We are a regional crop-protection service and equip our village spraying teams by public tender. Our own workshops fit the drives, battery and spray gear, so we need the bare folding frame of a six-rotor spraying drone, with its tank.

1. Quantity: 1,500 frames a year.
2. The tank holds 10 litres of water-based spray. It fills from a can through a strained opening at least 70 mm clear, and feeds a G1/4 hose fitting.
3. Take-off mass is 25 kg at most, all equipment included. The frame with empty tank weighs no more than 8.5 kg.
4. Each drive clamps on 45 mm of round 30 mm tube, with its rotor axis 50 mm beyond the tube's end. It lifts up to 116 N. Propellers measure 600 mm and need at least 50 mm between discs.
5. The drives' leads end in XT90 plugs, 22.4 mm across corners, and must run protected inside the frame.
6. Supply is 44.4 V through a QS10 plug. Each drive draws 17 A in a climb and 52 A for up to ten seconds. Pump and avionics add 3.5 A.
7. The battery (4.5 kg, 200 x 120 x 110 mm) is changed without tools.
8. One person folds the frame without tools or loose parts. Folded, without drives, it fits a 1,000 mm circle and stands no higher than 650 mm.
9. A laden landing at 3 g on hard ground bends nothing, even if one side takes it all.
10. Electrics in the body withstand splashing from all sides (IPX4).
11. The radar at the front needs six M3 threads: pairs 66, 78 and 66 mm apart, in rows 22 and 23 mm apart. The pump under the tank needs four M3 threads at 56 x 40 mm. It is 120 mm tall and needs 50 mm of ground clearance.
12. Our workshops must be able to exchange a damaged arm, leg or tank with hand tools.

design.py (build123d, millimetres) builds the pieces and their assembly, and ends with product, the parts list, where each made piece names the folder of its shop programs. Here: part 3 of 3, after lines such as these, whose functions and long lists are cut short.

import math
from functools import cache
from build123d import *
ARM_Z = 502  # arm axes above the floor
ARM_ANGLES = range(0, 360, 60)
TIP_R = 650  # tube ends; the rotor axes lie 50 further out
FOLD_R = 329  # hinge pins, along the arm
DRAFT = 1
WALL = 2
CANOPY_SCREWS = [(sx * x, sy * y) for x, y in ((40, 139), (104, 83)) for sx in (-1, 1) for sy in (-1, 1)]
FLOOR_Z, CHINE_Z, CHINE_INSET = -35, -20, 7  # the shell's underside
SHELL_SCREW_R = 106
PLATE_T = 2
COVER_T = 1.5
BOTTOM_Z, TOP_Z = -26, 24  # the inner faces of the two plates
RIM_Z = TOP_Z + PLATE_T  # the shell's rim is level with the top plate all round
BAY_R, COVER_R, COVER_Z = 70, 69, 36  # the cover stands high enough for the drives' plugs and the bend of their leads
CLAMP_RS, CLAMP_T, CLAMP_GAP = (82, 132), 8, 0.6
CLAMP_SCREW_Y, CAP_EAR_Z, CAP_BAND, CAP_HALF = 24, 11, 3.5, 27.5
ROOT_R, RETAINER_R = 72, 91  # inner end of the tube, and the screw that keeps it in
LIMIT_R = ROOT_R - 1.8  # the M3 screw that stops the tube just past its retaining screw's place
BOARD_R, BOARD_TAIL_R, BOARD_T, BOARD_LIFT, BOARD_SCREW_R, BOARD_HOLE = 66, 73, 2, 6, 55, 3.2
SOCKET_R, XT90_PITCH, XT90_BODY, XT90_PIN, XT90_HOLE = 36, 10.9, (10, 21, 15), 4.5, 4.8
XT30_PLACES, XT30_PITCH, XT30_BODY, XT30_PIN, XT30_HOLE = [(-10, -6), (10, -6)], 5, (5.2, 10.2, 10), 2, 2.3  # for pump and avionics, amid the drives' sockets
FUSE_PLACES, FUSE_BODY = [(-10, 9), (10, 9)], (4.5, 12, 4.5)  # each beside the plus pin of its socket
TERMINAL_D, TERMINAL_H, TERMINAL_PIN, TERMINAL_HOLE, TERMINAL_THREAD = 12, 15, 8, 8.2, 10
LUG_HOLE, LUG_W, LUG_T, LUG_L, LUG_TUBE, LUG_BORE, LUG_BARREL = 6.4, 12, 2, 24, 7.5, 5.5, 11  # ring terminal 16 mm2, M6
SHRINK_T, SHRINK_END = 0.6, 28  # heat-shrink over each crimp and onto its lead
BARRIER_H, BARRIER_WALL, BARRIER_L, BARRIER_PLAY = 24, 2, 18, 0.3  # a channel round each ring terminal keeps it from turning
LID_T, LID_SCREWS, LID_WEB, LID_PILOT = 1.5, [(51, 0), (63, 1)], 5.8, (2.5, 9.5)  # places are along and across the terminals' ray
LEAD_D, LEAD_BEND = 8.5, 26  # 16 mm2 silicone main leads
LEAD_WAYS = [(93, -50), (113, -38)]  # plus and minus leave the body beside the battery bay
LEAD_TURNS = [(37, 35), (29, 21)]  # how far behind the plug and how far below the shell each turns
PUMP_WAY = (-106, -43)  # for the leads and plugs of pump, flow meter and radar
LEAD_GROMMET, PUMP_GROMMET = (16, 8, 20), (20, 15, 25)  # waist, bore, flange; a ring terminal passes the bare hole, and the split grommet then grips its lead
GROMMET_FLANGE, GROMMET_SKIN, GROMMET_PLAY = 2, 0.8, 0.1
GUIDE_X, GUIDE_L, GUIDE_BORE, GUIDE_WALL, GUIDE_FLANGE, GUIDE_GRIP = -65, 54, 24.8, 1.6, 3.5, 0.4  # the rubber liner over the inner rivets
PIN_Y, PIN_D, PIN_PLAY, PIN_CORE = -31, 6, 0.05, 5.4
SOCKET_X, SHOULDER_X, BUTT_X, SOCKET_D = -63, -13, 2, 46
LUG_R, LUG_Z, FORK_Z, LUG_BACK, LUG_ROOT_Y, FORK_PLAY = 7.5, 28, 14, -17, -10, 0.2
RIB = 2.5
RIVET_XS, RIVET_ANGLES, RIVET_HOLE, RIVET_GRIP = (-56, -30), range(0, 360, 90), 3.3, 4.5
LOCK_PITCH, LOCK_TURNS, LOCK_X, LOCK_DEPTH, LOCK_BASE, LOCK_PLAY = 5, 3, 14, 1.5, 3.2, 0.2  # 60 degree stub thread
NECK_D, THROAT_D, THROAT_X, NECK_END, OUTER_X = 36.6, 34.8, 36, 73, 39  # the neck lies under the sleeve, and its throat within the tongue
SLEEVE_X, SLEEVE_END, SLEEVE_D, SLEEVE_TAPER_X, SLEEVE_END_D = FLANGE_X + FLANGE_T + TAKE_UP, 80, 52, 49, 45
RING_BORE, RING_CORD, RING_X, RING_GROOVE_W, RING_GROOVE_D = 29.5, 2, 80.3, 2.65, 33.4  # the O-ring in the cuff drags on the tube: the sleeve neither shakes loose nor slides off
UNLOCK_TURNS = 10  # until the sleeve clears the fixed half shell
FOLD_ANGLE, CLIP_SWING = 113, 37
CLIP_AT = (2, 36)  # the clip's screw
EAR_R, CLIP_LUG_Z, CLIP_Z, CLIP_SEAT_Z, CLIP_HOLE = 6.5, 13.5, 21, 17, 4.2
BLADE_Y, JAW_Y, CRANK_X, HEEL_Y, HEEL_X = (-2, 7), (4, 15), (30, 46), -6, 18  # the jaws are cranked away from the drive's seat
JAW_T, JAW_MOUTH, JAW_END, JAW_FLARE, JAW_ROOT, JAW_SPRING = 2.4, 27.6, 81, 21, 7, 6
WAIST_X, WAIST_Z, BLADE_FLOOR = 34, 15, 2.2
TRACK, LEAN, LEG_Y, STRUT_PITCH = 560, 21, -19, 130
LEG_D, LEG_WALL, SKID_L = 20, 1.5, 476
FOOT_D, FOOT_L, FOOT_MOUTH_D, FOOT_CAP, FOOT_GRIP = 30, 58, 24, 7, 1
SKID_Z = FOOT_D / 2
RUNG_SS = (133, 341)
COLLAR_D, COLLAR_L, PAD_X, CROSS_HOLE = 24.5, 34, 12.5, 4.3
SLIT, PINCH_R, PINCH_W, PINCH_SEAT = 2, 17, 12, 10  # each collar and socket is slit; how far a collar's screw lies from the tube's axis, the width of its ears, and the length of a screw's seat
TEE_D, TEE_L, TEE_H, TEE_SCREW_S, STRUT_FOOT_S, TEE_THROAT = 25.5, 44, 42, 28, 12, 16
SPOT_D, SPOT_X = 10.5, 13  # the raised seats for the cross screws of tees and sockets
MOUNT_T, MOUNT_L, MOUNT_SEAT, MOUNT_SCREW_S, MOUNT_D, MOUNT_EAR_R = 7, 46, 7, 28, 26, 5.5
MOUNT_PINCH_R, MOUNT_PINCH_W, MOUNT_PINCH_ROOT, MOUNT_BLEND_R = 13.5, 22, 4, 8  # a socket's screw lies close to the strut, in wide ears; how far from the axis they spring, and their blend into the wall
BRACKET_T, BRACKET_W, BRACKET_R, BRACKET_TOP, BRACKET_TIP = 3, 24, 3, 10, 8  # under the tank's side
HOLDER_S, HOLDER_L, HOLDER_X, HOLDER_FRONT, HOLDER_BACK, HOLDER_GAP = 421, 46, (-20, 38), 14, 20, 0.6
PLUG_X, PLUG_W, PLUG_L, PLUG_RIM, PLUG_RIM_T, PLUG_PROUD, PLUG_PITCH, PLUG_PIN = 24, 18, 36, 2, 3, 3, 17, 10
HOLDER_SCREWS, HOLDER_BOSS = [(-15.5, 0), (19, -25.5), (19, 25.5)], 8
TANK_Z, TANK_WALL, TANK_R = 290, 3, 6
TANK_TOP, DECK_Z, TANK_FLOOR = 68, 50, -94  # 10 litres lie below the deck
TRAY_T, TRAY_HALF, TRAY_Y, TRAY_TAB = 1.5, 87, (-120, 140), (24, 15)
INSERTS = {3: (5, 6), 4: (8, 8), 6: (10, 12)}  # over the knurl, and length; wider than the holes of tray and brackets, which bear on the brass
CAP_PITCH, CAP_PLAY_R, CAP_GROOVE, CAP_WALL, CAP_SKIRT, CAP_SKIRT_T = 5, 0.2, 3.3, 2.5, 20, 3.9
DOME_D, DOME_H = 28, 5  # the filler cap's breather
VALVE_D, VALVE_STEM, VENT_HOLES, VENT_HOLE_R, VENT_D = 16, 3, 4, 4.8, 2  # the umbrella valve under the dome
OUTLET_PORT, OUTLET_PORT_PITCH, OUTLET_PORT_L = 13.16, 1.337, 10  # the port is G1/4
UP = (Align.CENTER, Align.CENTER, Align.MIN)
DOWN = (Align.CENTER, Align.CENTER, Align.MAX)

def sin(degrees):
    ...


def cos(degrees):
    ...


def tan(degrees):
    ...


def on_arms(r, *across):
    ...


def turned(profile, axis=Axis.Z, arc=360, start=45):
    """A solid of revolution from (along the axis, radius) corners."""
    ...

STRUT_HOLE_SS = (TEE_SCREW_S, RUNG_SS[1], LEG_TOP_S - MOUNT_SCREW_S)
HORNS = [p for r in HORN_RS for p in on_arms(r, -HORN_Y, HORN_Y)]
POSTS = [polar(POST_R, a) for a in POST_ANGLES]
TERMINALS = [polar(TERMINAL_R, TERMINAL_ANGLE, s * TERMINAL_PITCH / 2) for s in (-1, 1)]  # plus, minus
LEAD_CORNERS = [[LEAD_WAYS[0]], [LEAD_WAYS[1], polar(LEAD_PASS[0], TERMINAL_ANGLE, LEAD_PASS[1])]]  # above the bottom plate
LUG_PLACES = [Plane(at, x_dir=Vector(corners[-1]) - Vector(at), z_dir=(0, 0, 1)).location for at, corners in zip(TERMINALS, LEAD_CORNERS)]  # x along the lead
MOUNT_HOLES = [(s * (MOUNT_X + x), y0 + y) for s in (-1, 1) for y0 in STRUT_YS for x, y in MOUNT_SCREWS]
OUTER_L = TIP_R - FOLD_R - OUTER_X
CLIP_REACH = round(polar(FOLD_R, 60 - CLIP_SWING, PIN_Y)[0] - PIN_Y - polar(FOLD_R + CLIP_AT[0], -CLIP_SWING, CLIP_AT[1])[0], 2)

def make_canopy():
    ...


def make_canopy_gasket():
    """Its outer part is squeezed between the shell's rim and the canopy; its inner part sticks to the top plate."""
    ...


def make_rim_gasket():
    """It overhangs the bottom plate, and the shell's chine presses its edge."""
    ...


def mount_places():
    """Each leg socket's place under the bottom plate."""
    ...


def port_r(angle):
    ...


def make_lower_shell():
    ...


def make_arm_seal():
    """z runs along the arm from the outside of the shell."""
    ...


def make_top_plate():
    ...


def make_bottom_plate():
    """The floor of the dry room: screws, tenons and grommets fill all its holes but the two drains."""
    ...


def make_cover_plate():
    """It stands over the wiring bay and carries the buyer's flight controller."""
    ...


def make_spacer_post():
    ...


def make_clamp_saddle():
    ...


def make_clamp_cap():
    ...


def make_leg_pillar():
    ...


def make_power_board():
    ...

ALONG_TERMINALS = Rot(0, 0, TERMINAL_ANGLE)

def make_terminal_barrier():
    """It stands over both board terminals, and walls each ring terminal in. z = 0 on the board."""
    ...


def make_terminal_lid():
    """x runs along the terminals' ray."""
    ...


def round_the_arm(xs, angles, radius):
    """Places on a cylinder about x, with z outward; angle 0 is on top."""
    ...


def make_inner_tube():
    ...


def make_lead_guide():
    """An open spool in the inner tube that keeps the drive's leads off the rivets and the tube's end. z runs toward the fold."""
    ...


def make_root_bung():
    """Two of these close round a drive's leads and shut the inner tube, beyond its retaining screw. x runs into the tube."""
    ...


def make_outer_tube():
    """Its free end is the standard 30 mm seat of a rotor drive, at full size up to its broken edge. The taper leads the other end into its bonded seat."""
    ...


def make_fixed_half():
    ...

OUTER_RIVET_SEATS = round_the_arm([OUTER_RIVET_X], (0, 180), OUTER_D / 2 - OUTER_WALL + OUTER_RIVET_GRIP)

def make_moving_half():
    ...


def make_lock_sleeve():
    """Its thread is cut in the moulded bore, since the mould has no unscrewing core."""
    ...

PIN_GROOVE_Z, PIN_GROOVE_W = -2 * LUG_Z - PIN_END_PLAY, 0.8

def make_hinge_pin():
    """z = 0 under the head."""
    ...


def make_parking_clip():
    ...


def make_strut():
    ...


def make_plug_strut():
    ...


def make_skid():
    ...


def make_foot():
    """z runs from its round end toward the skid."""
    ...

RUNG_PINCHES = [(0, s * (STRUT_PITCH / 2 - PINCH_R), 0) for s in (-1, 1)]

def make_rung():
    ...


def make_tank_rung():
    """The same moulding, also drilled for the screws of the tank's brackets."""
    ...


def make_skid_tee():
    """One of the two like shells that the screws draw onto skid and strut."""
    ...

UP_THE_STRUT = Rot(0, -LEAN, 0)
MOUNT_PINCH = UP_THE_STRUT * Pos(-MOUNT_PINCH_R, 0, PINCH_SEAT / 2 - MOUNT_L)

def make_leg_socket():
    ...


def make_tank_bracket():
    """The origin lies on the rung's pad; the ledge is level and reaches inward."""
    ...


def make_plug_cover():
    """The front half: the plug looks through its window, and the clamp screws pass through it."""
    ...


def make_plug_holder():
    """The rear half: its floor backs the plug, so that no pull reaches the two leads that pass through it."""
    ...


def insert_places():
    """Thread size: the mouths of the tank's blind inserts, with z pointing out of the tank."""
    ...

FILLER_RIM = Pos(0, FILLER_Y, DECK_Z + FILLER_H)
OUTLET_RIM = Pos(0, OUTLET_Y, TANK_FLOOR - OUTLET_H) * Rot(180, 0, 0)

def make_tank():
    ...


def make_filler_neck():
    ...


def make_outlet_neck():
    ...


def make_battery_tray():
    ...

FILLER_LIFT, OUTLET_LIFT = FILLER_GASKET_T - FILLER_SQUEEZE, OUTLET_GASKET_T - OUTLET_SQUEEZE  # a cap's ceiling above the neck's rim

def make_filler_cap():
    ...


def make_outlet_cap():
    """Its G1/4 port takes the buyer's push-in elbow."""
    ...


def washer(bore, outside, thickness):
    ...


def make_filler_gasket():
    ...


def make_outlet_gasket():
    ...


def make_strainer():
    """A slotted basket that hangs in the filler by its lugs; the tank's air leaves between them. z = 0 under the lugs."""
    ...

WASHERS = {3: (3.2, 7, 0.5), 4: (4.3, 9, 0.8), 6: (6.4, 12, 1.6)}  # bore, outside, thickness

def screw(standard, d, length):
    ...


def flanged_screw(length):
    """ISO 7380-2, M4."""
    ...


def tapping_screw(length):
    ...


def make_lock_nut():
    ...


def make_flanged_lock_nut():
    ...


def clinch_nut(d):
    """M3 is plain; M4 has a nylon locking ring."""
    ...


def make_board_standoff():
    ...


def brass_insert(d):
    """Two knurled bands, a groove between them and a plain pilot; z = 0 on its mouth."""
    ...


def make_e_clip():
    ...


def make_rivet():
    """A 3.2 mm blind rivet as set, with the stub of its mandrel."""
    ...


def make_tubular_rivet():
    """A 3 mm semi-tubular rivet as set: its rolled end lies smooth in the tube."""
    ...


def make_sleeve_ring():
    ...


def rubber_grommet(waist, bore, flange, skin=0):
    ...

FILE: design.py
def make_board_terminal():
    """z = 0 on the board."""
    floor = TERMINAL_H - TERMINAL_THREAD
    return turned([(-BOARD_T - 1, 0), (-BOARD_T - 1, TERMINAL_PIN / 2), (0, TERMINAL_PIN / 2), (0, TERMINAL_D / 2), (TERMINAL_H, TERMINAL_D / 2), (TERMINAL_H, 3), (floor, 3), (floor, 0)])


def make_ring_terminal():
    """The palm lies on z = 0, and the lead leaves along x."""
    barrel = Plane.YZ.offset(LUG_L - LUG_BARREL).shift_origin((LUG_L - LUG_BARREL, 0, LUG_TUBE / 2))
    with BuildPart() as lug:
        with BuildSketch():
            Circle(LUG_W / 2)
            Rectangle(LUG_W / 2, LUG_W, align=(Align.MIN, Align.CENTER))
            Circle(LUG_HOLE / 2, mode=Mode.SUBTRACT)
        extrude(amount=LUG_T)
        with BuildSketch(Plane.YZ.offset(LUG_W / 2)):
            RectangleRounded(LUG_W, LUG_T, 0.4, align=(Align.CENTER, Align.MIN))
        with BuildSketch(barrel):
            RectangleRounded(LUG_TUBE, LUG_TUBE, LUG_TUBE / 2 - 0.02)
        loft()
        with BuildSketch(barrel):
            Circle(LUG_TUBE / 2)
            Circle(LUG_BORE / 2, mode=Mode.SUBTRACT)
        extrude(amount=LUG_BARREL)
    return lug.part


def make_lug_sleeve():
    """Heat-shrink as shrunk; x runs along the ring terminal's barrel."""
    inside = [(LUG_L - LUG_BARREL, LUG_TUBE / 2), (LUG_L - 1, LUG_TUBE / 2), (LUG_L, LEAD_D / 2), (SHRINK_END, LEAD_D / 2)]
    return turned(inside + [(x, r + SHRINK_T) for x, r in reversed(inside)], Axis.X)


def make_vent_valve():
    """z = 0 on its seat. Suction in the tank lifts the disc off the vent holes; liquid presses it shut."""
    stem, disc = VALVE_STEM / 2, VALVE_D / 2
    return turned([(-1.6, 0), (-1.6, 2), (-0.5, disc), (0, disc), (0, stem), (CAP_WALL, stem), (CAP_WALL, stem + 0.4), (CAP_WALL + 0.6, stem + 0.4), (CAP_WALL + 1.8, 1), (CAP_WALL + 1.8, 0)])


def board_socket(body, pitch, pin, key, depth):
    """XT90 or XT30 female, upright; z = 0 on the board."""
    width, length, height = body
    pins = [(0, s * pitch / 2) for s in (-1, 1)]
    with BuildPart() as socket:
        with BuildSketch() as section:
            Rectangle(width, length)
            chamfer(section.vertices().group_by(Axis.Y)[0], key)  # at the minus end
        extrude(amount=height)
        with Locations(*pins):
            Cylinder(pin / 2, BOARD_T + 2, align=DOWN)
        with Locations(*[(x, y, height) for x, y in pins]):
            Hole(pin / 2, depth)
    return socket.part


def make_board_fuse():
    """It is soldered flat; z = 0 on the board."""
    with BuildPart() as fuse:
        Box(*FUSE_BODY, align=UP)
    return fuse.part


def make_main_plug():
    """QS10 male, with z toward its mouth and z = 0 on the strut's axis."""
    back, wall, mouth = RIB - HOLDER_BACK, HOLDER_FRONT - RIB, HOLDER_FRONT + PLUG_PROUD
    with BuildPart() as plug:
        with BuildSketch(Plane.XY.offset(back)):
            RectangleRounded(PLUG_W, PLUG_L, 3)
        extrude(amount=mouth - back)
        with BuildSketch(Plane.XY.offset(wall)):
            RectangleRounded(PLUG_W + 2 * PLUG_RIM, PLUG_L + 2 * PLUG_RIM, 3)
        extrude(amount=-PLUG_RIM_T)
        with BuildSketch(Plane.XY.offset(mouth)) as hollow:
            Rectangle(PLUG_W - 3, PLUG_L - 3)
            chamfer(hollow.vertices().group_by(Axis.Y)[-1], 3.5)  # the key, at the minus end
        extrude(amount=-13, mode=Mode.SUBTRACT)
        with Locations(*[(0, s * PLUG_PITCH / 2, mouth - 13) for s in (-1, 1)]):
            Cylinder(PLUG_PIN / 2, 11, align=UP)
    return plug.part


# ================================================================ assembly
HUB = Pos(0, 0, ARM_Z)
TANK = Pos(0, 0, TANK_Z)
FLIP = Rot(180, 0, 0)
OUTWARD, INWARD = Rot(0, 90, 0), Rot(0, -90, 0)
ARMS = [HUB * Rot(0, 0, a) for a in ARM_ANGLES]
FOLDS = [arm * Pos(FOLD_R, 0, 0) for arm in ARMS]
CLIPS = [fold * Pos(*CLIP_AT) for fold in FOLDS]
CLAMPS = [arm * Plane((r - CLAMP_T / 2, 0, 0), (0, 1, 0), (1, 0, 0)).location for arm in ARMS for r in CLAMP_RS]
LEGS = [Pos(s * TRACK / 2, LEG_Y, SKID_Z) * Rot(0, 0, 90 - 90 * s) * UP_THE_STRUT for s in (1, -1)]
STRUTS = [leg * Pos(0, s * STRUT_PITCH / 2, 0) for leg in LEGS for s in (-1, 1)]
BRACKETS = [strut * Pos(-PAD_X, 0, RUNG_SS[1]) for strut in STRUTS]
HOLDER = STRUTS[0] * Pos(0, 0, HOLDER_S) * Rot(90, 0, 0)
SOCKETS = [HUB * place for place in mount_places()]
# Where the legs' screws stand, z toward the head, and half of what each grips
TEE_BOLTS = [(strut * Pos(0, 0, s) * OUTWARD, SPOT_X) for strut in STRUTS for s in (0, TEE_SCREW_S)]
SOCKET_BOLTS = [(strut * Pos(0, 0, STRUT_HOLE_SS[-1]) * OUTWARD, SPOT_X) for strut in STRUTS]
RUNG_BOLTS = [(leg * Pos(x, y, s) * OUTWARD, PINCH_W / 2) for leg in LEGS for s in RUNG_SS for x, y, _ in RUNG_PINCHES]
EAR_BOLTS = [(socket * MOUNT_PINCH * Rot(90, 0, 0), MOUNT_PINCH_W / 2) for socket in SOCKETS]


def on_body(places, z, turn=Pos()):
    return [HUB * Pos(x, y, z) * turn for x, y in places]


def point(place, *at):
    return [round(v, 3) for v in (place * Pos(*at)).position]


def way(place, *along):
    return [round(v, 4) for v in (place * Pos(*along)).position - place.position]


def bent(corners, radius):
    """Points and directions along a lead that runs straight from corner to corner and bends round each."""
    runs = [(b - a).normalized() for a, b in zip(corners, corners[1:])]
    stations = [(corners[0], runs[0])]
    for corner, before, after in zip(corners[1:], runs, runs[1:]):
        reach = radius * tan(before.get_angle(after) / 2)
        stations += [(corner - before * reach, before), (corner + after * reach, after)]
    return stations + [(corners[-1], runs[-1])]


def named(name, *numbers):
    return [f"{name}-{n}" for n in numbers]


def first(name, count):
    return named(name, *range(1, count + 1))


if __name__ == "__main__":
    saddle, clamp_cap, post, seal, socket = make_clamp_saddle(), make_clamp_cap(), make_spacer_post(), make_arm_seal(), board_socket(XT90_BODY, XT90_PITCH, XT90_PIN, 3, 10)
    inner_tube, outer_tube, fixed_half, moving_half = make_inner_tube(), make_outer_tube(), make_fixed_half(), make_moving_half()
    sleeve, pin, clip = make_lock_sleeve(), make_hinge_pin(), make_parking_clip()
    mount, strut, skid, rung, tee, foot, bracket = make_leg_socket(), make_strut(), make_skid(), make_rung(), make_skid_tee(), make_foot(), make_tank_bracket()
    rivet, e_clip, lock_nut, standoff, flanged_nut = make_rivet(), make_e_clip(), make_lock_nut(), make_board_standoff(), make_flanged_lock_nut()
    pillar, guide, ring, tubular_rivet = make_leg_pillar(), make_lead_guide(), make_sleeve_ring(), make_tubular_rivet()
    grommet, terminal, lug, lug_sleeve = rubber_grommet(*LEAD_GROMMET), make_board_terminal(), make_ring_terminal(), make_lug_sleeve()
    tank_rung, bung = make_tank_rung(), make_root_bung()
    small_socket, fuse = board_socket(XT30_BODY, XT30_PITCH, XT30_PIN, 1.5, 7), make_board_fuse()
    m3x8, m4x10 = screw("ISO7380", 3, 8), screw("ISO7380", 4, 10)
    underside, topside, board_z = BOTTOM_Z - PLATE_T, TOP_Z + PLATE_T, BOTTOM_Z + BOARD_LIFT
    inserts = insert_places()
    on_board = HUB * Pos(0, 0, board_z + BOARD_T)
    lugs, lid = [on_board * place * Pos(0, 0, TERMINAL_H) for place in LUG_PLACES], on_board * ALONG_TERMINALS * Pos(0, 0, BARRIER_H)

    assembly = Compound(children=[
        HUB * Pos(0, 0, underside) * make_bottom_plate(),  # Bottom plate-1
        HUB * Pos(0, 0, TOP_Z) * make_top_plate(),  # Top plate-1
        HUB * Pos(0, 0, COVER_Z) * make_cover_plate(),  # Cover plate-1
        HUB * make_lower_shell(),  # Lower shell-1
        HUB * make_canopy(),  # Canopy-1
        HUB * Pos(0, 0, topside) * make_canopy_gasket(),  # Canopy gasket-1

        HUB * Pos(0, 0, BOTTOM_Z) * make_rim_gasket(),  # Rim gasket-1
        HUB * Pos(0, 0, board_z) * make_power_board(),  # Power board-1
        *[arm * Pos(SOCKET_R, 0, board_z + BOARD_T) * socket for arm in ARMS],  # Drive socket
        *[place * small_socket for place in on_body(XT30_PLACES, board_z + BOARD_T)],  # Accessory socket
        on_board * Pos(*FUSE_PLACES[0]) * fuse,  # Pump fuse-1
        on_board * Pos(*FUSE_PLACES[1]) * fuse,  # Avionics fuse-1
        *[place * standoff for place in on_body(on_arms(BOARD_SCREW_R), underside)],  # Board standoff
        *[place * screw("ISO7380", 3, 6) for place in on_body(on_arms(BOARD_SCREW_R), board_z + BOARD_T)],  # Board screw
        *[place * terminal for place in on_body(TERMINALS, board_z + BOARD_T)],  # Board terminal
        on_board * make_terminal_barrier(),  # Terminal barrier-1
        lid * make_terminal_lid(),  # Terminal lid-1
        *[lid * Pos(x, y, LID_T) * tapping_screw(9.5) for x, y in LID_SCREWS],  # Lid screw
        *[place * lug for place in lugs],  # Ring terminal
        *[place * Pos(0, 0, LUG_TUBE / 2) * lug_sleeve for place in lugs],  # Lug sleeve
        *[place * Pos(0, 0, LUG_T) * washer(*WASHERS[6]) for place in lugs],  # Terminal washer
        *[place * Pos(0, 0, LUG_T + WASHERS[6][2]) * screw("ISO7380", 6, 12) for place in lugs],  # Terminal screw
        *[place * grommet for place in on_body(LEAD_WAYS, BOTTOM_Z)],  # Grommet
        HUB * Pos(*PUMP_WAY, BOTTOM_Z) * rubber_grommet(*PUMP_GROMMET, GROMMET_SKIN),  # Blind grommet-1
        HUB * Pos(*PUMP_WAY, FLOOR_Z + WALL) * rubber_grommet(*PUMP_GROMMET),  # Pump grommet-1
        *[arm * saddle for arm in ARMS],  # Clamp saddle
        *[place * clamp_cap for place in CLAMPS],  # Clamp cap
        *[place * screw("ISO4762", 3, 20) for r in CLAMP_RS for place in on_body(on_arms(r, -CLAMP_SCREW_Y, CLAMP_SCREW_Y), CAP_EAR_Z)],  # Clamp screw
        *[place * post for place in on_body(POSTS, BOTTOM_Z)],  # Spacer post
        *[place * Pos(0, 0, PLATE_T) * pillar for place in SOCKETS],  # Leg pillar
        *[place * m4x10 for place in on_body(HORNS, underside, FLIP)],  # Bottom plate screw
        *[place * m3x8 for place in on_body(POSTS, underside, FLIP)],  # Post screw
        *[place * m4x10 for place in on_body(HORNS, topside)],  # Top plate screw
        *[place * m4x10 for place in on_body(MOUNT_HOLES, topside)],  # Pillar screw
        *[place * m3x8 for place in on_body(POSTS, COVER_Z + COVER_T)],  # Cover screw
        *[place * clinch_nut(3) for place in on_body(on_arms(LIMIT_R) + on_arms(SHELL_SCREW_R), BOTTOM_Z)],  # Bottom clinch nut
        *[place * clinch_nut(3) for place in on_body(on_arms(RETAINER_R) + CANOPY_SCREWS, TOP_Z, FLIP)],  # Top clinch nut
        *[place * screw("ISO7380", 3, 10) for place in on_body(on_arms(LIMIT_R), underside, FLIP)],  # Limit screw
        *[place * m3x8 for place in on_body(on_arms(RETAINER_R), topside)],  # Retaining screw
        *[place * screw("ISO7380", 3, 6) for place in on_body(on_arms(SHELL_SCREW_R), underside - WALL, FLIP)],  # Shell screw
        *[place * washer(*WASHERS[3]) for place in on_body(CANOPY_SCREWS, topside + WALL)],  # Sealing washer
        *[place * m3x8 for place in on_body(CANOPY_SCREWS, topside + WALL + WASHERS[3][2])],  # Canopy screw
        *[arm * Pos(port_r(a) - RIM_Z * tan(DRAFT), 0, 0) * Rot(0, 90 + DRAFT, 0) * seal for arm, a in zip(ARMS, ARM_ANGLES)],  # Arm seal
        *[arm * Pos(ROOT_R, 0, 0) * inner_tube for arm in ARMS],  # Inner tube
        *[arm * Pos(ROOT_R, 0, 0) * Rot(a, 0, 0) * bung for arm in ARMS for a in (90, -90)],  # Root bung
        *[fold * Pos(GUIDE_X, 0, 0) * OUTWARD * guide for fold in FOLDS],  # Lead guide
        *[fold * fixed_half for fold in FOLDS],  # Fixed fold half
        *[fold * place * rivet for fold in FOLDS for place in round_the_arm(RIVET_XS, RIVET_ANGLES, SOCKET_D / 2)],  # Inner rivet
        *[fold * moving_half for fold in FOLDS],  # Moving fold half
        *[fold * Pos(OUTER_X, 0, 0) * outer_tube for fold in FOLDS],  # Outer tube
        *[fold * place * tubular_rivet for fold in FOLDS for place in OUTER_RIVET_SEATS],  # Outer rivet
        *[fold * sleeve for fold in FOLDS],  # Lock sleeve
        *[fold * Pos(RING_X, 0, 0) * OUTWARD * ring for fold in FOLDS],  # Sleeve ring
        *[fold * Pos(0, PIN_Y, LUG_Z) * pin for fold in FOLDS],  # Hinge pin
        *[fold * Pos(0, PIN_Y, LUG_Z + PIN_GROOVE_Z - PIN_GROOVE_W + 0.05) * Rot(0, 0, 90) * e_clip for fold in FOLDS],  # Pin circlip
        *[place * clip for place in CLIPS],  # Parking clip
        *[place * Pos(0, 0, CLIP_SEAT_Z) * screw("ISO4762", 4, 40) for place in CLIPS],  # Clip screw
        *[place * Pos(0, 0, -CLIP_SEAT_Z) * FLIP * lock_nut for place in CLIPS],  # Clip nut
        *[place * mount for place in SOCKETS],  # Leg socket
        *[place * screw("ISO7380", 4, 16) for place in on_body(MOUNT_HOLES, underside - MOUNT_T, FLIP)],  # Socket screw
        STRUTS[0] * Pos(0, 0, STRUT_FOOT_S) * INWARD * make_plug_strut(),  # Plug strut-1
        *[place * Pos(0, 0, STRUT_FOOT_S) * INWARD * strut for place in STRUTS[1:]],  # Strut
        *[leg * Plane((0, -SKID_L / 2, 0), (0, 1, 0), (1, 0, 0)).location * skid for leg in LEGS],  # Skid
        *[leg * Pos(0, 0, RUNG_SS[0]) * rung for leg in LEGS],  # Rung
        *[leg * Pos(0, 0, RUNG_SS[1]) * tank_rung for leg in LEGS],  # Tank rung
        *[place * Rot(0, 0, a) * tee for place in STRUTS for a in (0, 180)],  # Skid tee
        *[leg * Pos(0, s * (SKID_L / 2 + FOOT_CAP), 0) * Rot(s * 90, 0, 0) * foot for leg in LEGS for s in (-1, 1)],  # Foot
        *[place * Pos(0, 0, half) * flanged_screw(35) for place, half in TEE_BOLTS + SOCKET_BOLTS],  # Leg screw
        *[place * FLIP * Pos(0, 0, half) * flanged_nut for place, half in TEE_BOLTS + SOCKET_BOLTS],  # Leg nut
        *[place * Pos(0, 0, half) * flanged_screw(20) for place, half in RUNG_BOLTS],  # Pinch screw
        *[place * Pos(0, 0, half) * flanged_screw(30) for place, half in EAR_BOLTS],  # Socket pinch screw
        *[place * FLIP * Pos(0, 0, half) * flanged_nut for place, half in RUNG_BOLTS + EAR_BOLTS],  # Pinch nut
        *[place * Rot(0, LEAN, 0) * bracket for place in BRACKETS],  # Tank bracket
        *[place * Pos(-BRACKET_T, 0, 0) * INWARD * clinch_nut(4) for place in BRACKETS],  # Bracket nut
        *[place * Pos(2 * PAD_X, 0, 0) * OUTWARD * flanged_screw(35) for place in BRACKETS],  # Bracket screw
        HOLDER * make_plug_cover(),  # Plug cover-1
        HOLDER * FLIP * make_plug_holder(),  # Plug holder-1
        HOLDER * Pos(PLUG_X, 0, 0) * make_main_plug(),  # Main plug-1
        *[HOLDER * Pos(x, y, HOLDER_GAP / 2 + HOLDER_BOSS) * tapping_screw(16) for x, y in HOLDER_SCREWS],  # Holder screw
        TANK * make_tank(),  # Tank-1
        *[TANK * place * brass_insert(3) for place in inserts[3]],  # Accessory insert
        *[TANK * place * brass_insert(4) for place in inserts[4]],  # Tray insert
        *[TANK * place * brass_insert(6) for place in inserts[6]],  # Bracket insert
        *[TANK * place * Pos(0, 0, BRACKET_T) * washer(*WASHERS[6]) for place in inserts[6]],  # Tank washer
        *[TANK * place * Pos(0, 0, BRACKET_T + WASHERS[6][2]) * screw("ISO7380", 6, 16) for place in inserts[6]],  # Tank screw
        TANK * Pos(0, 0, DECK_Z) * make_battery_tray(),  # Battery tray-1
        *[TANK * place * Pos(0, 0, TRAY_T) * washer(*WASHERS[4]) for place in inserts[4]],  # Tray washer
        *[TANK * place * Pos(0, 0, TRAY_T + WASHERS[4][2]) * m4x10 for place in inserts[4]],  # Tray screw
        TANK * FILLER_RIM * make_filler_neck(),  # Filler neck-1
        TANK * OUTLET_RIM * make_outlet_neck(),  # Outlet neck-1
        TANK * FILLER_RIM * make_strainer(),  # Strainer-1
        TANK * FILLER_RIM * make_filler_gasket(),  # Filler gasket-1
        TANK * FILLER_RIM * Pos(0, 0, FILLER_LIFT) * make_filler_cap(),  # Filler cap-1
        TANK * FILLER_RIM * Pos(0, 0, FILLER_LIFT + DOME_H) * make_vent_valve(),  # Vent valve-1
        TANK * OUTLET_RIM * make_outlet_gasket(),  # Outlet gasket-1
        TANK * OUTLET_RIM * Pos(0, 0, OUTLET_LIFT) * make_outlet_cap(),  # Outlet cap-1
    ])

    def made(name, material, finish, **more):
        return {name: {"folder": name.lower().replace(" ", "_"), "material": material, "finish": finish, **more}}

    def bought(what, *names, **more):
        return {name: {"bought": what, **more} for name in names}

    def tapped(d, pitch, top, depth):
        return [{"male": False, "d": d, "pitch": pitch, "from": [0, 0, top], "to": [0, 0, top - depth]}]

    def threaded(d, pitch, length):
        return [{"male": True, "d": d, "pitch": pitch, "from": [0, 0, 0], "to": [0, 0, -length]}]

    def put(copies, *source, travel=30, **more):
        return {"put": [copies] if isinstance(copies, str) else copies, **({"from": list(source), "travel": travel} if source else {}), **more}

    def each(copies, places, *along, travel=30):
        return [put(copy, *way(place, *along), travel=travel) for copy, place in zip(copies, places)]

    def arm_steps(n, fold):
        """One arm, built on the bench."""
        out, right = way(fold, 1, 0, 0), way(fold, 0, -1, 0)
        inner_rivets = [fold * place for place in round_the_arm(RIVET_XS, RIVET_ANGLES, 0)]
        return [
            {"group": f"outer arm {n}", "steps": [put(f"Moving fold half-{n}"), put(f"Outer tube-{n}", *out, travel=40), put(f"Outer rivet-{2 * n - 1}", 0, 0, 1), put(f"Outer rivet-{2 * n}", 0, 0, -1)]},
            {"group": f"sleeve {n}", "steps": [put(f"Lock sleeve-{n}"), put(f"Sleeve ring-{n}", *out, travel=10)]},
            {"group": f"bung {n}", "steps": [put(f"Root bung-{2 * n - 1}"), put(f"Root bung-{2 * n}", *way(fold, 0, 1, 0))]},
            {"group": f"arm {n}", "steps": [
                put(f"Inner tube-{n}"),
                put(f"Lead guide-{n}", *out, travel=60),
                put(f"Fixed fold half-{n}", *out, travel=55),
                *each(named("Inner rivet", *range(8 * n - 7, 8 * n + 1)), inner_rivets, 0, 0, 1),
                put(f"@outer arm {n}", *way(fold, cos(30), -sin(30), 0), travel=80),
                put(f"Hinge pin-{n}", 0, 0, 1, travel=65),
                put(f"Pin circlip-{n}", *right, travel=15),
                put(f"@sleeve {n}", lead=LOCK_PITCH, at=point(fold, 0, 0, 0), path=[way(fold, UNLOCK_TURNS * LOCK_PITCH, 0, 0), way(fold, OUTER_L + 10, 0, 0)]),
                put(f"Parking clip-{n}", *way(fold, cos(20), sin(20), 0), travel=90),
                put(f"Clip nut-{n}", 0, 0, -1),
                put(f"Clip screw-{n}", 0, 0, 1, travel=45),
                put(f"@bung {n}", *way(fold, -1, 0, 0), travel=35),  # last, round the drive's leads
            ]},
        ]

    def leg_steps(n, leg):
        """One leg: two struts, two rungs, the skid with its tees and feet."""
        up, outward, inward = way(leg, 0, 0, 1), way(leg, 1, 0, 0), way(leg, -1, 0, 0)
        pair, bolts = (2 * n - 1, 2 * n), range(4 * n - 3, 4 * n + 1)
        return {"group": f"leg {n}", "steps": [
            put(f"Skid-{n}"),
            put(named("Skid tee", 4 * n - 2, 4 * n), *inward),
            put(struts[2 * n - 2:2 * n], *outward),
            put(named("Skid tee", 4 * n - 3, 4 * n - 1), *outward),
            put(named("Leg screw", *bolts), *outward, travel=40),
            put(named("Leg nut", *bolts), *inward, travel=10),
            *[put(f"Foot-{k}", *way(leg, 0, s, 0), travel=60) for k, s in zip(pair, (-1, 1))],
            put(f"Rung-{n}", *up, travel=400),
            put(f"Tank rung-{n}", *up, travel=200),
            put(named("Pinch screw", *bolts), *outward, travel=25),
            put(named("Pinch nut", *bolts), *inward, travel=10),
        ]}

    def main_lead(k, finish):
        """From the plug, behind the strut and up through its grommet beside the battery bay, then between two arms to its ring terminal."""
        start = (HOLDER * Pos(PLUG_X, (k - 0.5) * PLUG_PITCH, RIB - HOLDER_BACK)).position
        end = (lugs[k] * Pos(LUG_L, 0, LUG_TUBE / 2)).position
        behind, below = LEAD_TURNS[k]
        corners = [start, start + Vector(0, behind), Vector(*LEAD_WAYS[k], ARM_Z + FLOOR_Z - below), *[Vector(x, y, end.Z) for x, y in LEAD_CORNERS[k]], end]
        return {"d": LEAD_D, "finish": finish, "through": [["frame", point(Pos(), *at), way(Pos(), *along)] for at, along in bent(corners, LEAD_BEND)]}

    def ahead(n):
        """The arm toward which arm n folds."""
        return (n - 2) % 6 + 1

    numbers = range(1, 7)
    struts = ["Plug strut-1", *first("Strut", 3)]
    tank_inserts = first("Accessory insert", 10) + first("Tray insert", 4) + first("Bracket insert", 4)
    soldered = first("Drive socket", 6) + first("Accessory socket", 2) + ["Pump fuse-1", "Avionics fuse-1"] + first("Board terminal", 2)
    unlocked = 360 * UNLOCK_TURNS
    jaws = (("upper", 1), ("lower", -1))
    cap_off = 360 * CAP_SKIRT // CAP_PITCH
    nylon = "PA6-GF30"
    aluminium, black, anodised = "aluminium 6061-T6", "#1c1c1e plastic", "#1a1a1c anodised"
    port = [{"male": False, "d": OUTLET_PORT, "pitch": OUTLET_PORT_PITCH, "from": [0, 0, 0], "to": [0, 0, OUTLET_PORT_L]}]

    product = {
        "name": "Six-arm 10 L crop-spraying drone frame",
        "yearly": 1500,
        "pieces": {
            **made("Canopy", "ASA", "#e00c10 plastic"),
            **made("Lower shell", "PC-ABS V0", "#2a2a2c plastic"),
            **made("Canopy gasket", "foam", "black rubber"),  # self-adhesive closed-cell EPDM sponge
            **made("Rim gasket", "foam", "black rubber"),  # self-adhesive closed-cell EPDM sponge
            **made("Top plate", aluminium, anodised),
            **made("Bottom plate", aluminium, anodised),
            **made("Cover plate", aluminium, anodised),
            **made("Clamp saddle", "aluminium A380", "aluminium"),
            **made("Clamp cap", aluminium, anodised),
            **made("Spacer post", aluminium, anodised),
            **made("Leg pillar", "aluminium 6063-T6", anodised),
            **made("Arm seal", "rubber NBR", "black rubber"),
            **made("Lead guide", "rubber EPDM", "black rubber"),
            **made("Root bung", "rubber EPDM", "black rubber"),
            **made("Terminal barrier", "PA6-GF30 V0", black),
            **made("Terminal lid", "PC V0", "clear"),
            **made("Power board", "FR4", "black plastic"),
            **made("Inner tube", aluminium, anodised),
            **made("Outer tube", aluminium, "#2b2b2d anodised"),
            **made("Fixed fold half", nylon, black),
            **made("Moving fold half", nylon, black),
            **made("Lock sleeve", nylon, black),
            **made("Hinge pin", "stainless steel 304", "stainless steel"),
            **made("Parking clip", nylon, black),
            **made("Leg socket", "aluminium A380", "#1a1a1c powder paint"),
            **made("Strut", aluminium, anodised),
            **made("Plug strut", aluminium, anodised),
            **made("Skid", aluminium, anodised),
            **made("Rung", nylon, black),
            **made("Tank rung", nylon, black),
            **made("Skid tee", nylon, black),
            **made("Foot", "rubber EPDM", "black rubber"),
            **made("Tank bracket", "aluminium 5052-H32", anodised),
            **made("Plug cover", "PA6-GF30 V0", black),
            **made("Plug holder", "PA6-GF30 V0", black),
            **made("Tank", "HDPE", "#dcdcdc plastic"),
            **made("Filler neck", "HDPE", "#dcdcdc plastic"),
            **made("Outlet neck", "HDPE", "#dcdcdc plastic"),
            **made("Battery tray", aluminium, anodised),
            **made("Strainer", "PP", "white plastic"),
            **made("Filler cap", "PP", black),
            **made("Outlet cap", "PP", "white plastic", threads=port),
            **made("Filler gasket", "foam", "black rubber"),  # closed-cell EPDM sponge
            **made("Outlet gasket", "silicone", "white rubber"),
            **bought("XT90 upright board socket, 60 V 45 A, 90 A peak", "Drive socket", material="PA6", finish="#e8c21a plastic", grams=7),
            **bought("XT30 upright board socket, 15 A", "Accessory socket", material="PA6", finish="#e8c21a plastic", grams=1.2),
            **bought("surface-mount ceramic fuse 12 x 4.5 x 4.5, 5 A, breaks 1500 A at 60 V DC", "Pump fuse", material="ceramic", finish="white plastic", grams=0.7),
            **bought("surface-mount ceramic fuse 12 x 4.5 x 4.5, 3.15 A, breaks 1500 A at 60 V DC", "Avionics fuse", material="ceramic", finish="white plastic", grams=0.7),
            **bought("QS10 anti-spark battery plug, 10 mm contacts, 180 A, 320 A peak", "Main plug", material="PA6", finish="#d9c21f plastic", grams=42),
            **bought("solder-in power terminal, tinned brass, 12 x 15 with an M6 thread, 200 A, 350 A peak", "Board terminal", material="brass", finish="tin", grams=13, threads=tapped(6, 1, TERMINAL_H, TERMINAL_THREAD)),
            **bought("bare ring terminal 16 mm2, M6", "Ring terminal", material="copper, tinned", finish="tin", grams=4.9),
            **bought("heat-shrink sleeve, adhesive-lined, 12 to 4 mm, 15 long, 600 V", "Lug sleeve", material="polyolefin", finish="black rubber", grams=0.3, flexible=True),
            **bought("split rubber grommet for a 16 mm hole, 16 x 8, 2 mm panel", "Grommet", material="rubber", finish="black rubber", grams=1.6, flexible=True),  # slit through one side, to go round a finished lead
            **bought("rubber grommet for a 20 mm hole, 20 x 15, 2 mm panel", "Pump grommet", material="rubber", finish="black rubber", grams=1.99, flexible=True),
            **bought("rubber grommet, blind, for a 20 mm hole, 20 x 15, 2 mm panel", "Blind grommet", material="rubber", finish="black rubber", grams=2.2, flexible=True),  # the buyer slits its skin
            **bought("ORING 29.5x2", "Sleeve ring", material="rubber NBR", finish="black rubber"),
            **bought("umbrella check valve 16 mm, FKM, for a 3 mm hole in a 2.5 mm wall, opens at 5 mbar", "Vent valve", material="rubber FKM", finish="black rubber", grams=0.45, flexible=True),
            **bought("blind rivet 3.2 x 8, dome, aluminium, grip 3.5 to 5", "Inner rivet", material="aluminium AlMg3.5", finish=anodised, grams=0.41, set=True),
            **bought("semi-tubular rivet 3 x 6, oval head, aluminium, grips 4.2", "Outer rivet", material="aluminium AlMg3.5", finish=anodised, grams=0.13, set=True),
            **bought("ISO7380 M3x6 A2 with locking patch", "Board screw", "Shell screw", finish="stainless steel"),
            **bought("ISO7380 M3x8 A2 with locking patch", "Post screw", "Cover screw", "Retaining screw", "Canopy screw", finish="stainless steel"),
            **bought("ISO7380 M3x10 A2 with locking patch", "Limit screw", finish="stainless steel"),
            **bought("ISO4762 M3x20 A2 with locking patch", "Clamp screw", finish="stainless steel"),
            **bought("ISO7380 M4x10 A2 with locking patch", "Bottom plate screw", "Top plate screw", "Pillar screw", "Tray screw", finish="blackened steel"),
            **bought("ISO7380 M4x16 A2 with locking patch", "Socket screw", finish="blackened steel"),
            **bought("flanged button head screw M4 x 35, A2", "Leg screw", "Bracket screw", material="stainless steel", finish="blackened steel", grams=3.4, threads=threaded(4, 0.7, 35)),  # 1.2 N m: the seats enclose the tubes
            **bought("flanged button head screw M4 x 20, A2", "Pinch screw", material="stainless steel", finish="blackened steel", grams=2.2, threads=threaded(4, 0.7, 20)),  # 1.2 N m in nylon
            **bought("flanged button head screw M4 x 30, A2", "Socket pinch screw", material="stainless steel", finish="blackened steel", grams=3, threads=threaded(4, 0.7, 30)),  # 2 N m
            **bought("ISO4762 M4x40 A2", "Clip screw", finish="blackened steel"),
            **bought("ISO7380 M6x12 A2 with locking patch", "Terminal screw", finish="stainless steel"),
            **bought("ISO7380 M6x16 A2 with locking patch", "Tank screw", finish="stainless steel"),
            **bought("TAPPING 2.9x16 A2", "Holder screw", finish="blackened steel"),
            **bought("TAPPING 2.9x9.5 A2", "Lid screw", finish="stainless steel"),
            **bought("ISO10511 M4 stainless", "Clip nut", finish="blackened steel"),
            **bought("flanged lock nut M4 with nylon insert, A2", "Leg nut", "Pinch nut", material="stainless steel", finish="blackened steel", grams=1.3, threads=tapped(4, 0.7, 4.2, 4.2)),
            **bought("NYLON M3", "Sealing washer", finish="black plastic"),
            **bought("ISO7089 M4", "Tray washer", finish="stainless steel"),
            **bought("ISO7089 M6", "Tank washer", "Terminal washer", finish="stainless steel"),
            **bought("CLINCH M3", "Bottom clinch nut", "Top clinch nut"),
            **bought("self-clinching lock nut M4 with nylon insert, for a 5.4 mm hole", "Bracket nut", material="stainless steel", finish="stainless steel", grams=1.1, threads=tapped(4, 0.7, 3, 3.9)),
            **bought("STANDOFF M3x8", "Board standoff"),
            **bought("DIN6799 5", "Pin circlip", finish="stainless steel"),
            **bought("knurled heat-set insert for polyethylene, brass, M3, 5 x 6", "Accessory insert", material="brass", finish="brass", grams=0.5, threads=tapped(3, 0.5, 0, INSERTS[3][1])),
            **bought("knurled heat-set insert for polyethylene, brass, M4, 8 x 8", "Tray insert", material="brass", finish="brass", grams=2.2, threads=tapped(4, 0.7, 0, INSERTS[4][1])),
            **bought("knurled heat-set insert for polyethylene, brass, M6, 10 x 12", "Bracket insert", material="brass", finish="brass", grams=4.5, threads=tapped(6, 1, 0, INSERTS[6][1])),
        },
        "bodies": {
            "frame": ["Bottom plate-1"],
            **{f"arm {n}": [f"Moving fold half-{n}", f"Outer tube-{n}", *named("Outer rivet", 2 * n - 1, 2 * n)] for n in numbers},
            **{f"sleeve {n}": [f"Lock sleeve-{n}", f"Sleeve ring-{n}"] for n in numbers},
            **{f"clip {n}": [f"Parking clip-{n}", f"Clip screw-{n}", f"Clip nut-{n}"] for n in numbers},
            "filler cap": ["Filler cap-1", "Vent valve-1", "Filler gasket-1"],
            "outlet cap": ["Outlet cap-1"],
        },
        "joins": [
            *[[copy, "Bottom plate-1", "press"] for copy in first("Bottom clinch nut", 12) + first("Board standoff", 6)],
            *[[copy, "Top plate-1", "press"] for copy in first("Top clinch nut", 14)],
            *[[f"Bracket nut-{n}", f"Tank bracket-{n}", "press"] for n in range(1, 5)],
            *[[copy, "Tank-1", "press"] for copy in tank_inserts],  # pressed in hot, so that the pocket's wall melts into the knurl
            *[[copy, "Power board-1", "solder"] for copy in soldered],
            *[[copy, "Tank-1", "weld"] for copy in ("Filler neck-1", "Outlet neck-1")],  # spin welds
            *[[f"Outer tube-{n}", f"Moving fold half-{n}", "glue"] for n in numbers],  # epoxy
            *[[f"Inner tube-{n}", f"Fixed fold half-{n}", "glue"] for n in numbers],
            *[[f"Foot-{n}", f"Skid-{(n + 1) // 2}", "press"] for n in range(1, 5)],
            *[[f"Lug sleeve-{n}", f"Ring terminal-{n}", "glue"] for n in (1, 2)],
            *[[copy, "Bottom plate-1", "snap"] for copy in ("Grommet-1", "Grommet-2", "Blind grommet-1")],
            ["Pump grommet-1", "Lower shell-1", "snap"],
            ["Canopy gasket-1", "Top plate-1", "glue"],
            ["Rim gasket-1", "Bottom plate-1", "glue"],
            *[[f"{name}-{n}", f"Inner tube-{n}", "press"] for name in ("Arm seal", "Lead guide") for n in numbers],
            *[[f"Root bung-{k}", f"Inner tube-{(k + 1) // 2}", "snap"] for k in range(1, 13)],
            *[[f"Leg socket-{n}", strut, "clamp"] for n, strut in zip((1, 2, 4, 3), struts)],
            *[[f"{name}-{k // 2 + 1}", strut, "clamp"] for name in ("Rung", "Tank rung") for k, strut in enumerate(struts)],
            *[[f"Skid tee-{k + 1}", struts[k // 2], "clamp"] for k in range(8)],
            *[[f"Clamp cap-{k}", f"Inner tube-{(k + 1) // 2}", "clamp"] for k in range(1, 13)],
            ["Plug cover-1", "Plug strut-1", "clamp"],
            *[[copy, "Filler cap-1", "snap"] for copy in ("Vent valve-1", "Filler gasket-1")],
        ],
        "joints": [
            *[{"name": f"fold {n}", "type": "hinge", "on": "frame", "moves": f"arm {n}", "at": point(fold, 0, PIN_Y, 0), "axis": [0, 0, -1], "range": [0, FOLD_ANGLE],
               "after": {f"lock {n}": unlocked, f"lock {ahead(n)}": unlocked, f"fold {ahead(n)}": 60, f"clip {ahead(n)}": CLIP_SWING}} for n, fold in zip(numbers, FOLDS)],
            *[{"name": f"lock {n}", "type": "screw", "on": f"arm {n}", "moves": f"sleeve {n}", "at": point(fold, SLEEVE_X, 0, 0), "axis": way(fold, 1, 0, 0), "pitch": LOCK_PITCH, "range": [0, unlocked], "comes_out": True,
               "holds_by": [f"Sleeve ring-{n}", f"Outer tube-{n}"]} for n, fold in zip(numbers, FOLDS)],
            *[{"name": f"clip {n}", "type": "hinge", "on": "frame", "moves": f"clip {n}", "at": point(place, 0, 0, 0), "axis": [0, 0, 1], "range": [0, CLIP_SWING], "holds_by": [f"Parking clip-{n}", f"Fixed fold half-{n}"]} for n, place in zip(numbers, CLIPS)],
            *[{"name": name, "type": "screw", "on": "frame", "moves": f"{name} cap", "at": point(TANK * rim, 0, 0, 0), "axis": way(rim, 0, 0, 1), "pitch": CAP_PITCH, "range": [0, cap_off], "comes_out": True}
              for name, rim in (("filler", FILLER_RIM), ("outlet", OUTLET_RIM))],
        ],
        "limbs": [{"name": f"{jaw} jaw {n}", "of": f"Parking clip-{n}", "box": [[CLIP_REACH - JAW_ROOT, JAW_Y[0] - 1, min(s * 8, s * 25)], [JAW_END + 1, JAW_Y[1] + 1, max(s * 8, s * 25)]],
                   "at": point(place, CLIP_REACH - JAW_ROOT, sum(JAW_Y) / 2, s * (WAIST_Z - JAW_T / 2)), "axis": way(place, 0, -s, 0), "range": [0, JAW_SPRING]} for n, place in zip(numbers, CLIPS) for jaw, s in jaws],
        "followers": [{"joint": f"{jaw} jaw {ahead(n)}", "between": [f"{jaw} jaw {ahead(n)}", f"Outer tube-{n}"], "toward": -1} for n in numbers for jaw, _ in jaws],
        "stops": [
            *[{"joint": f"fold {n}", "at": 0, "between": [f"Moving fold half-{n}", f"Fixed fold half-{n}"]} for n in numbers],
            *[{"joint": f"fold {n}", "at": FOLD_ANGLE, "between": [f"Outer tube-{n}", f"Parking clip-{ahead(n)}"]} for n in numbers],
            *[{"joint": f"lock {n}", "at": 0, "between": [f"Lock sleeve-{n}", f"{half} fold half-{n}"]} for n in numbers for half in ("Fixed", "Moving")],
            *[{"joint": f"clip {n}", "at": at, "between": [f"Parking clip-{n}", f"Fixed fold half-{n}"]} for n in numbers for at in (0, CLIP_SWING)],
        ],
        # Supply: the buyer's 12-cell battery, 44.4 V (50.4 V full), through the main plug and two 16 mm2 leads, soldered into the plug and crimped to sleeved ring terminals that are screwed to the board, each in its own channel of the barrier, under a lid.
        # Hover takes 74 A, a climb 6 x 17 + 3.5 = 106 A, full thrust for seconds 6 x 52 + 3.5 = 316 A. Plug, terminals, leads and board bear 150 A for long and 320 A for ten seconds.
        # The drives have no fuse, since a blown one would drop the craft. The main fuse that the plus lead needs is still missing; the cells' protection has to come with the pack.
        # Outlets on the board: six XT90 sockets for the drives, whose signal leads run on to the flight controller; one XT30 for the pump (2.5 A, fuse 5 A) and one for the avionics (1 A, fuse 3.15 A). Both fuses break 1500 A DC.
        # The drives bring their own leads, which run through tubes, folds, lead guides and root bungs; those of pump and radar pass the blind grommet. Pulling the plug stops all.
        "cables": [main_lead(0, "#b01418 rubber"), main_lead(1, "black rubber")],
        "order": [
            put("Bottom plate-1"),
            put(first("Bottom clinch nut", 12), 0, 0, 1),
            put(first("Board standoff", 6), 0, 0, -1),
            put("Blind grommet-1", 0, 0, -1, travel=10),
            put("Rim gasket-1", 0, 0, 1),
            put(first("Clamp saddle", 6) + first("Spacer post", len(POSTS)), 0, 0, 1),
            put(first("Bottom plate screw", 24) + first("Post screw", len(POSTS)) + first("Limit screw", 6), 0, 0, -1),
            {"group": "board", "steps": [put("Power board-1"), put(soldered, 0, 0, 1)]},
            put("@board", 0, 0, 1, travel=70),
            put(first("Board screw", 6), 0, 0, 1, travel=70),
            put("Terminal barrier-1", 0, 0, 1, travel=70),
            put(first("Clamp cap", 12), 0, 0, 1),
            put(first("Clamp screw", 24), 0, 0, 1),  # left two turns loose until the arms are in, then tightened through the top plate
            {"group": "shell", "steps": [put("Lower shell-1"), put("Pump grommet-1", 0, 0, -1)]},
            put("@shell", 0, 0, -1, travel=70),
            put(first("Shell screw", 6), 0, 0, -1),
            {"group": "top", "steps": [
                put("Top plate-1"),
                put(first("Top clinch nut", 14), 0, 0, -1),
                put(first("Leg pillar", 4), 0, 0, -1),
                put(first("Pillar screw", 12), 0, 0, 1),
            ]},
            put("@top", 0, 0, 1, travel=70),
            put(first("Top plate screw", 24), 0, 0, 1),
            put("Canopy gasket-1", 0, 0, 1),
            put(first("Leg socket", 4), 0, 0, -1),
            put(first("Socket screw", 12), 0, 0, -1),
            *each(first("Arm seal", 6), ARMS, 1, 0, 0),
            *[step for n, fold in zip(numbers, FOLDS) for step in (*arm_steps(n, fold), put(f"@arm {n}", *way(fold, 1, 0, 0), travel=110))],

            put(first("Retaining screw", 6), 0, 0, 1),
            *[step for n, leg in enumerate(LEGS, 1) for step in (
                leg_steps(n, leg),
                put(f"@leg {n}", *way(leg, 0, 0, -1), travel=60),
                put(named("Leg screw", 2 * n + 7, 2 * n + 8), *way(leg, 1, 0, 0), travel=40),
                put(named("Leg nut", 2 * n + 7, 2 * n + 8), *way(leg, -1, 0, 0), travel=10),
                put(named("Socket pinch screw", 2 * n - 1, 2 * n), *way(leg, 0, -1, 0), travel=35),
                put(named("Pinch nut", 2 * n + 7, 2 * n + 8), *way(leg, 0, 1, 0), travel=10),
            )],
            {"group": "tank", "steps": [
                put("Tank-1"),
                put("Filler neck-1", 0, 0, 1),
                put("Outlet neck-1", 0, 0, -1),
                put(first("Accessory insert", 6), *way(TANK * insert_places()[3][0], 0, 0, 1)),
                put(named("Accessory insert", 7, 8, 9, 10), 0, 0, -1),
                put(first("Bracket insert", 4), 0, 0, -1, travel=110),
                put(first("Tray insert", 4), 0, 0, 1),
                put("Battery tray-1", 0, 0, 1),
                put(first("Tray washer", 4), 0, 0, 1),
                put(first("Tray screw", 4), 0, 0, 1),
                put("Strainer-1", 0, 0, 1, travel=55),
                {"group": "vented cap", "steps": [put("Filler cap-1"), put("Vent valve-1", 0, 0, -1), put("Filler gasket-1", 0, 0, -1)]},
                put("@vented cap", 0, 0, 1, travel=25, lead=CAP_PITCH, at=point(TANK * FILLER_RIM, 0, 0, 0)),
                put("Outlet gasket-1", 0, 0, -1),
                put("Outlet cap-1", 0, 0, -1, travel=25, lead=CAP_PITCH, at=point(TANK * OUTLET_RIM, 0, 0, 0)),
            ]},
            put("@tank", 0, 0, -1, travel=400),
            *[step for n, place in enumerate(BRACKETS, 1) for step in (
                {"group": f"bracket {n}", "steps": [put(f"Tank bracket-{n}"), put(f"Bracket nut-{n}", *way(place, -1, 0, 0), travel=10)]},
                put(f"@bracket {n}", path=[way(place, 0, 0, -150), way(place, 0, 300 * (-1) ** n, 0)]),
                put(f"Bracket screw-{n}", *way(place, 1, 0, 0), travel=40),
            )],
            put(first("Tank washer", 4), 0, 0, -1, travel=110),
            put(first("Tank screw", 4), 0, 0, -1, travel=110),
            put("Plug holder-1", path=[[0, 30, 0], [100, 0, 0]]),
            put("Main plug-1", 0, -1, 0, travel=40),
            put("Plug cover-1", 0, -1, 0, travel=40),
            put(first("Holder screw", 3), 0, -1, 0),
            *[step for n, place in enumerate(lugs, 1) for step in (
                {"group": f"lug {n}", "steps": [put(f"Ring terminal-{n}"), put(f"Lug sleeve-{n}", *way(place, 1, 0, 0), travel=20)]},
                put(f"@lug {n}", path=[[0, 0, 11], way(lid, -18, 0, 0), [0, 0, 40]]),  # it has come up through holder, shell and the plate's bare hole
            )],
            put(first("Terminal washer", 2), 0, 0, 1, travel=45),
            put(first("Terminal screw", 2), 0, 0, 1, travel=45),
            put("Terminal lid-1", path=[[0, 0, 3], way(lid, -8, 0, 0), [0, 0, 40]]),
            put(first("Lid screw", 2), 0, 0, 1, travel=45),
            put(first("Grommet", 2), 0, 0, -1, travel=15),  # opened, laid round their leads and pushed home through the shell's slot
            put("Cover plate-1", 0, 0, 1),
            put(first("Cover screw", len(POSTS)), 0, 0, 1),
            put("Canopy-1", 0, 0, 1, travel=50),
            put(first("Sealing washer", 8), 0, 0, 1, travel=60),
            put(first("Canopy screw", 8), 0, 0, 1, travel=60),
        ],
        "show": [
            {"move": {**{f"lock {n}": unlocked for n in numbers}, **{f"clip {n}": CLIP_SWING for n in numbers}}, "seconds": 1.2},
            {"move": {f"fold {n}": FOLD_ANGLE for n in numbers}, "seconds": 1.8},
            {"move": {f"fold {n}": 0 for n in numbers}, "seconds": 1.8},
            {"move": {**{f"lock {n}": 0 for n in numbers}, **{f"clip {n}": 0 for n in numbers}}, "seconds": 1.2},
        ],
        "carries": [{"on": ["Tank-1"], "newtons": 100}, {"on": ["Battery tray-1"], "newtons": 45}],  # the liquid and the battery
        "tools": [{"on": "Tank-1", "at": [0, 0, TANK_Z], "payload_kg": 10}],
        "spec": {
            "grams": 7035,
            "volts": 44.4,
            "mates": [["Outlet cap-1", "G1/4"]],
            "flows": [{"of": "water", "bar": 0.03, "in": point(TANK * FILLER_RIM, 0, 0, -10), "out": point(TANK * OUTLET_RIM, 0, 0, OUTLET_PORT_L / 2)}],
            # Every rotor lifts 116 N at most, 50 mm beyond its tube's end. The same bending at the fold is stated at the tube's end, on one of the six like arms
            "loads": [{"on": "Outer tube-1", "newtons": 136, "way": [0, 0, 1], "at": point(ARMS[0], TIP_R - 5, 0, 0)}],
        },
    }
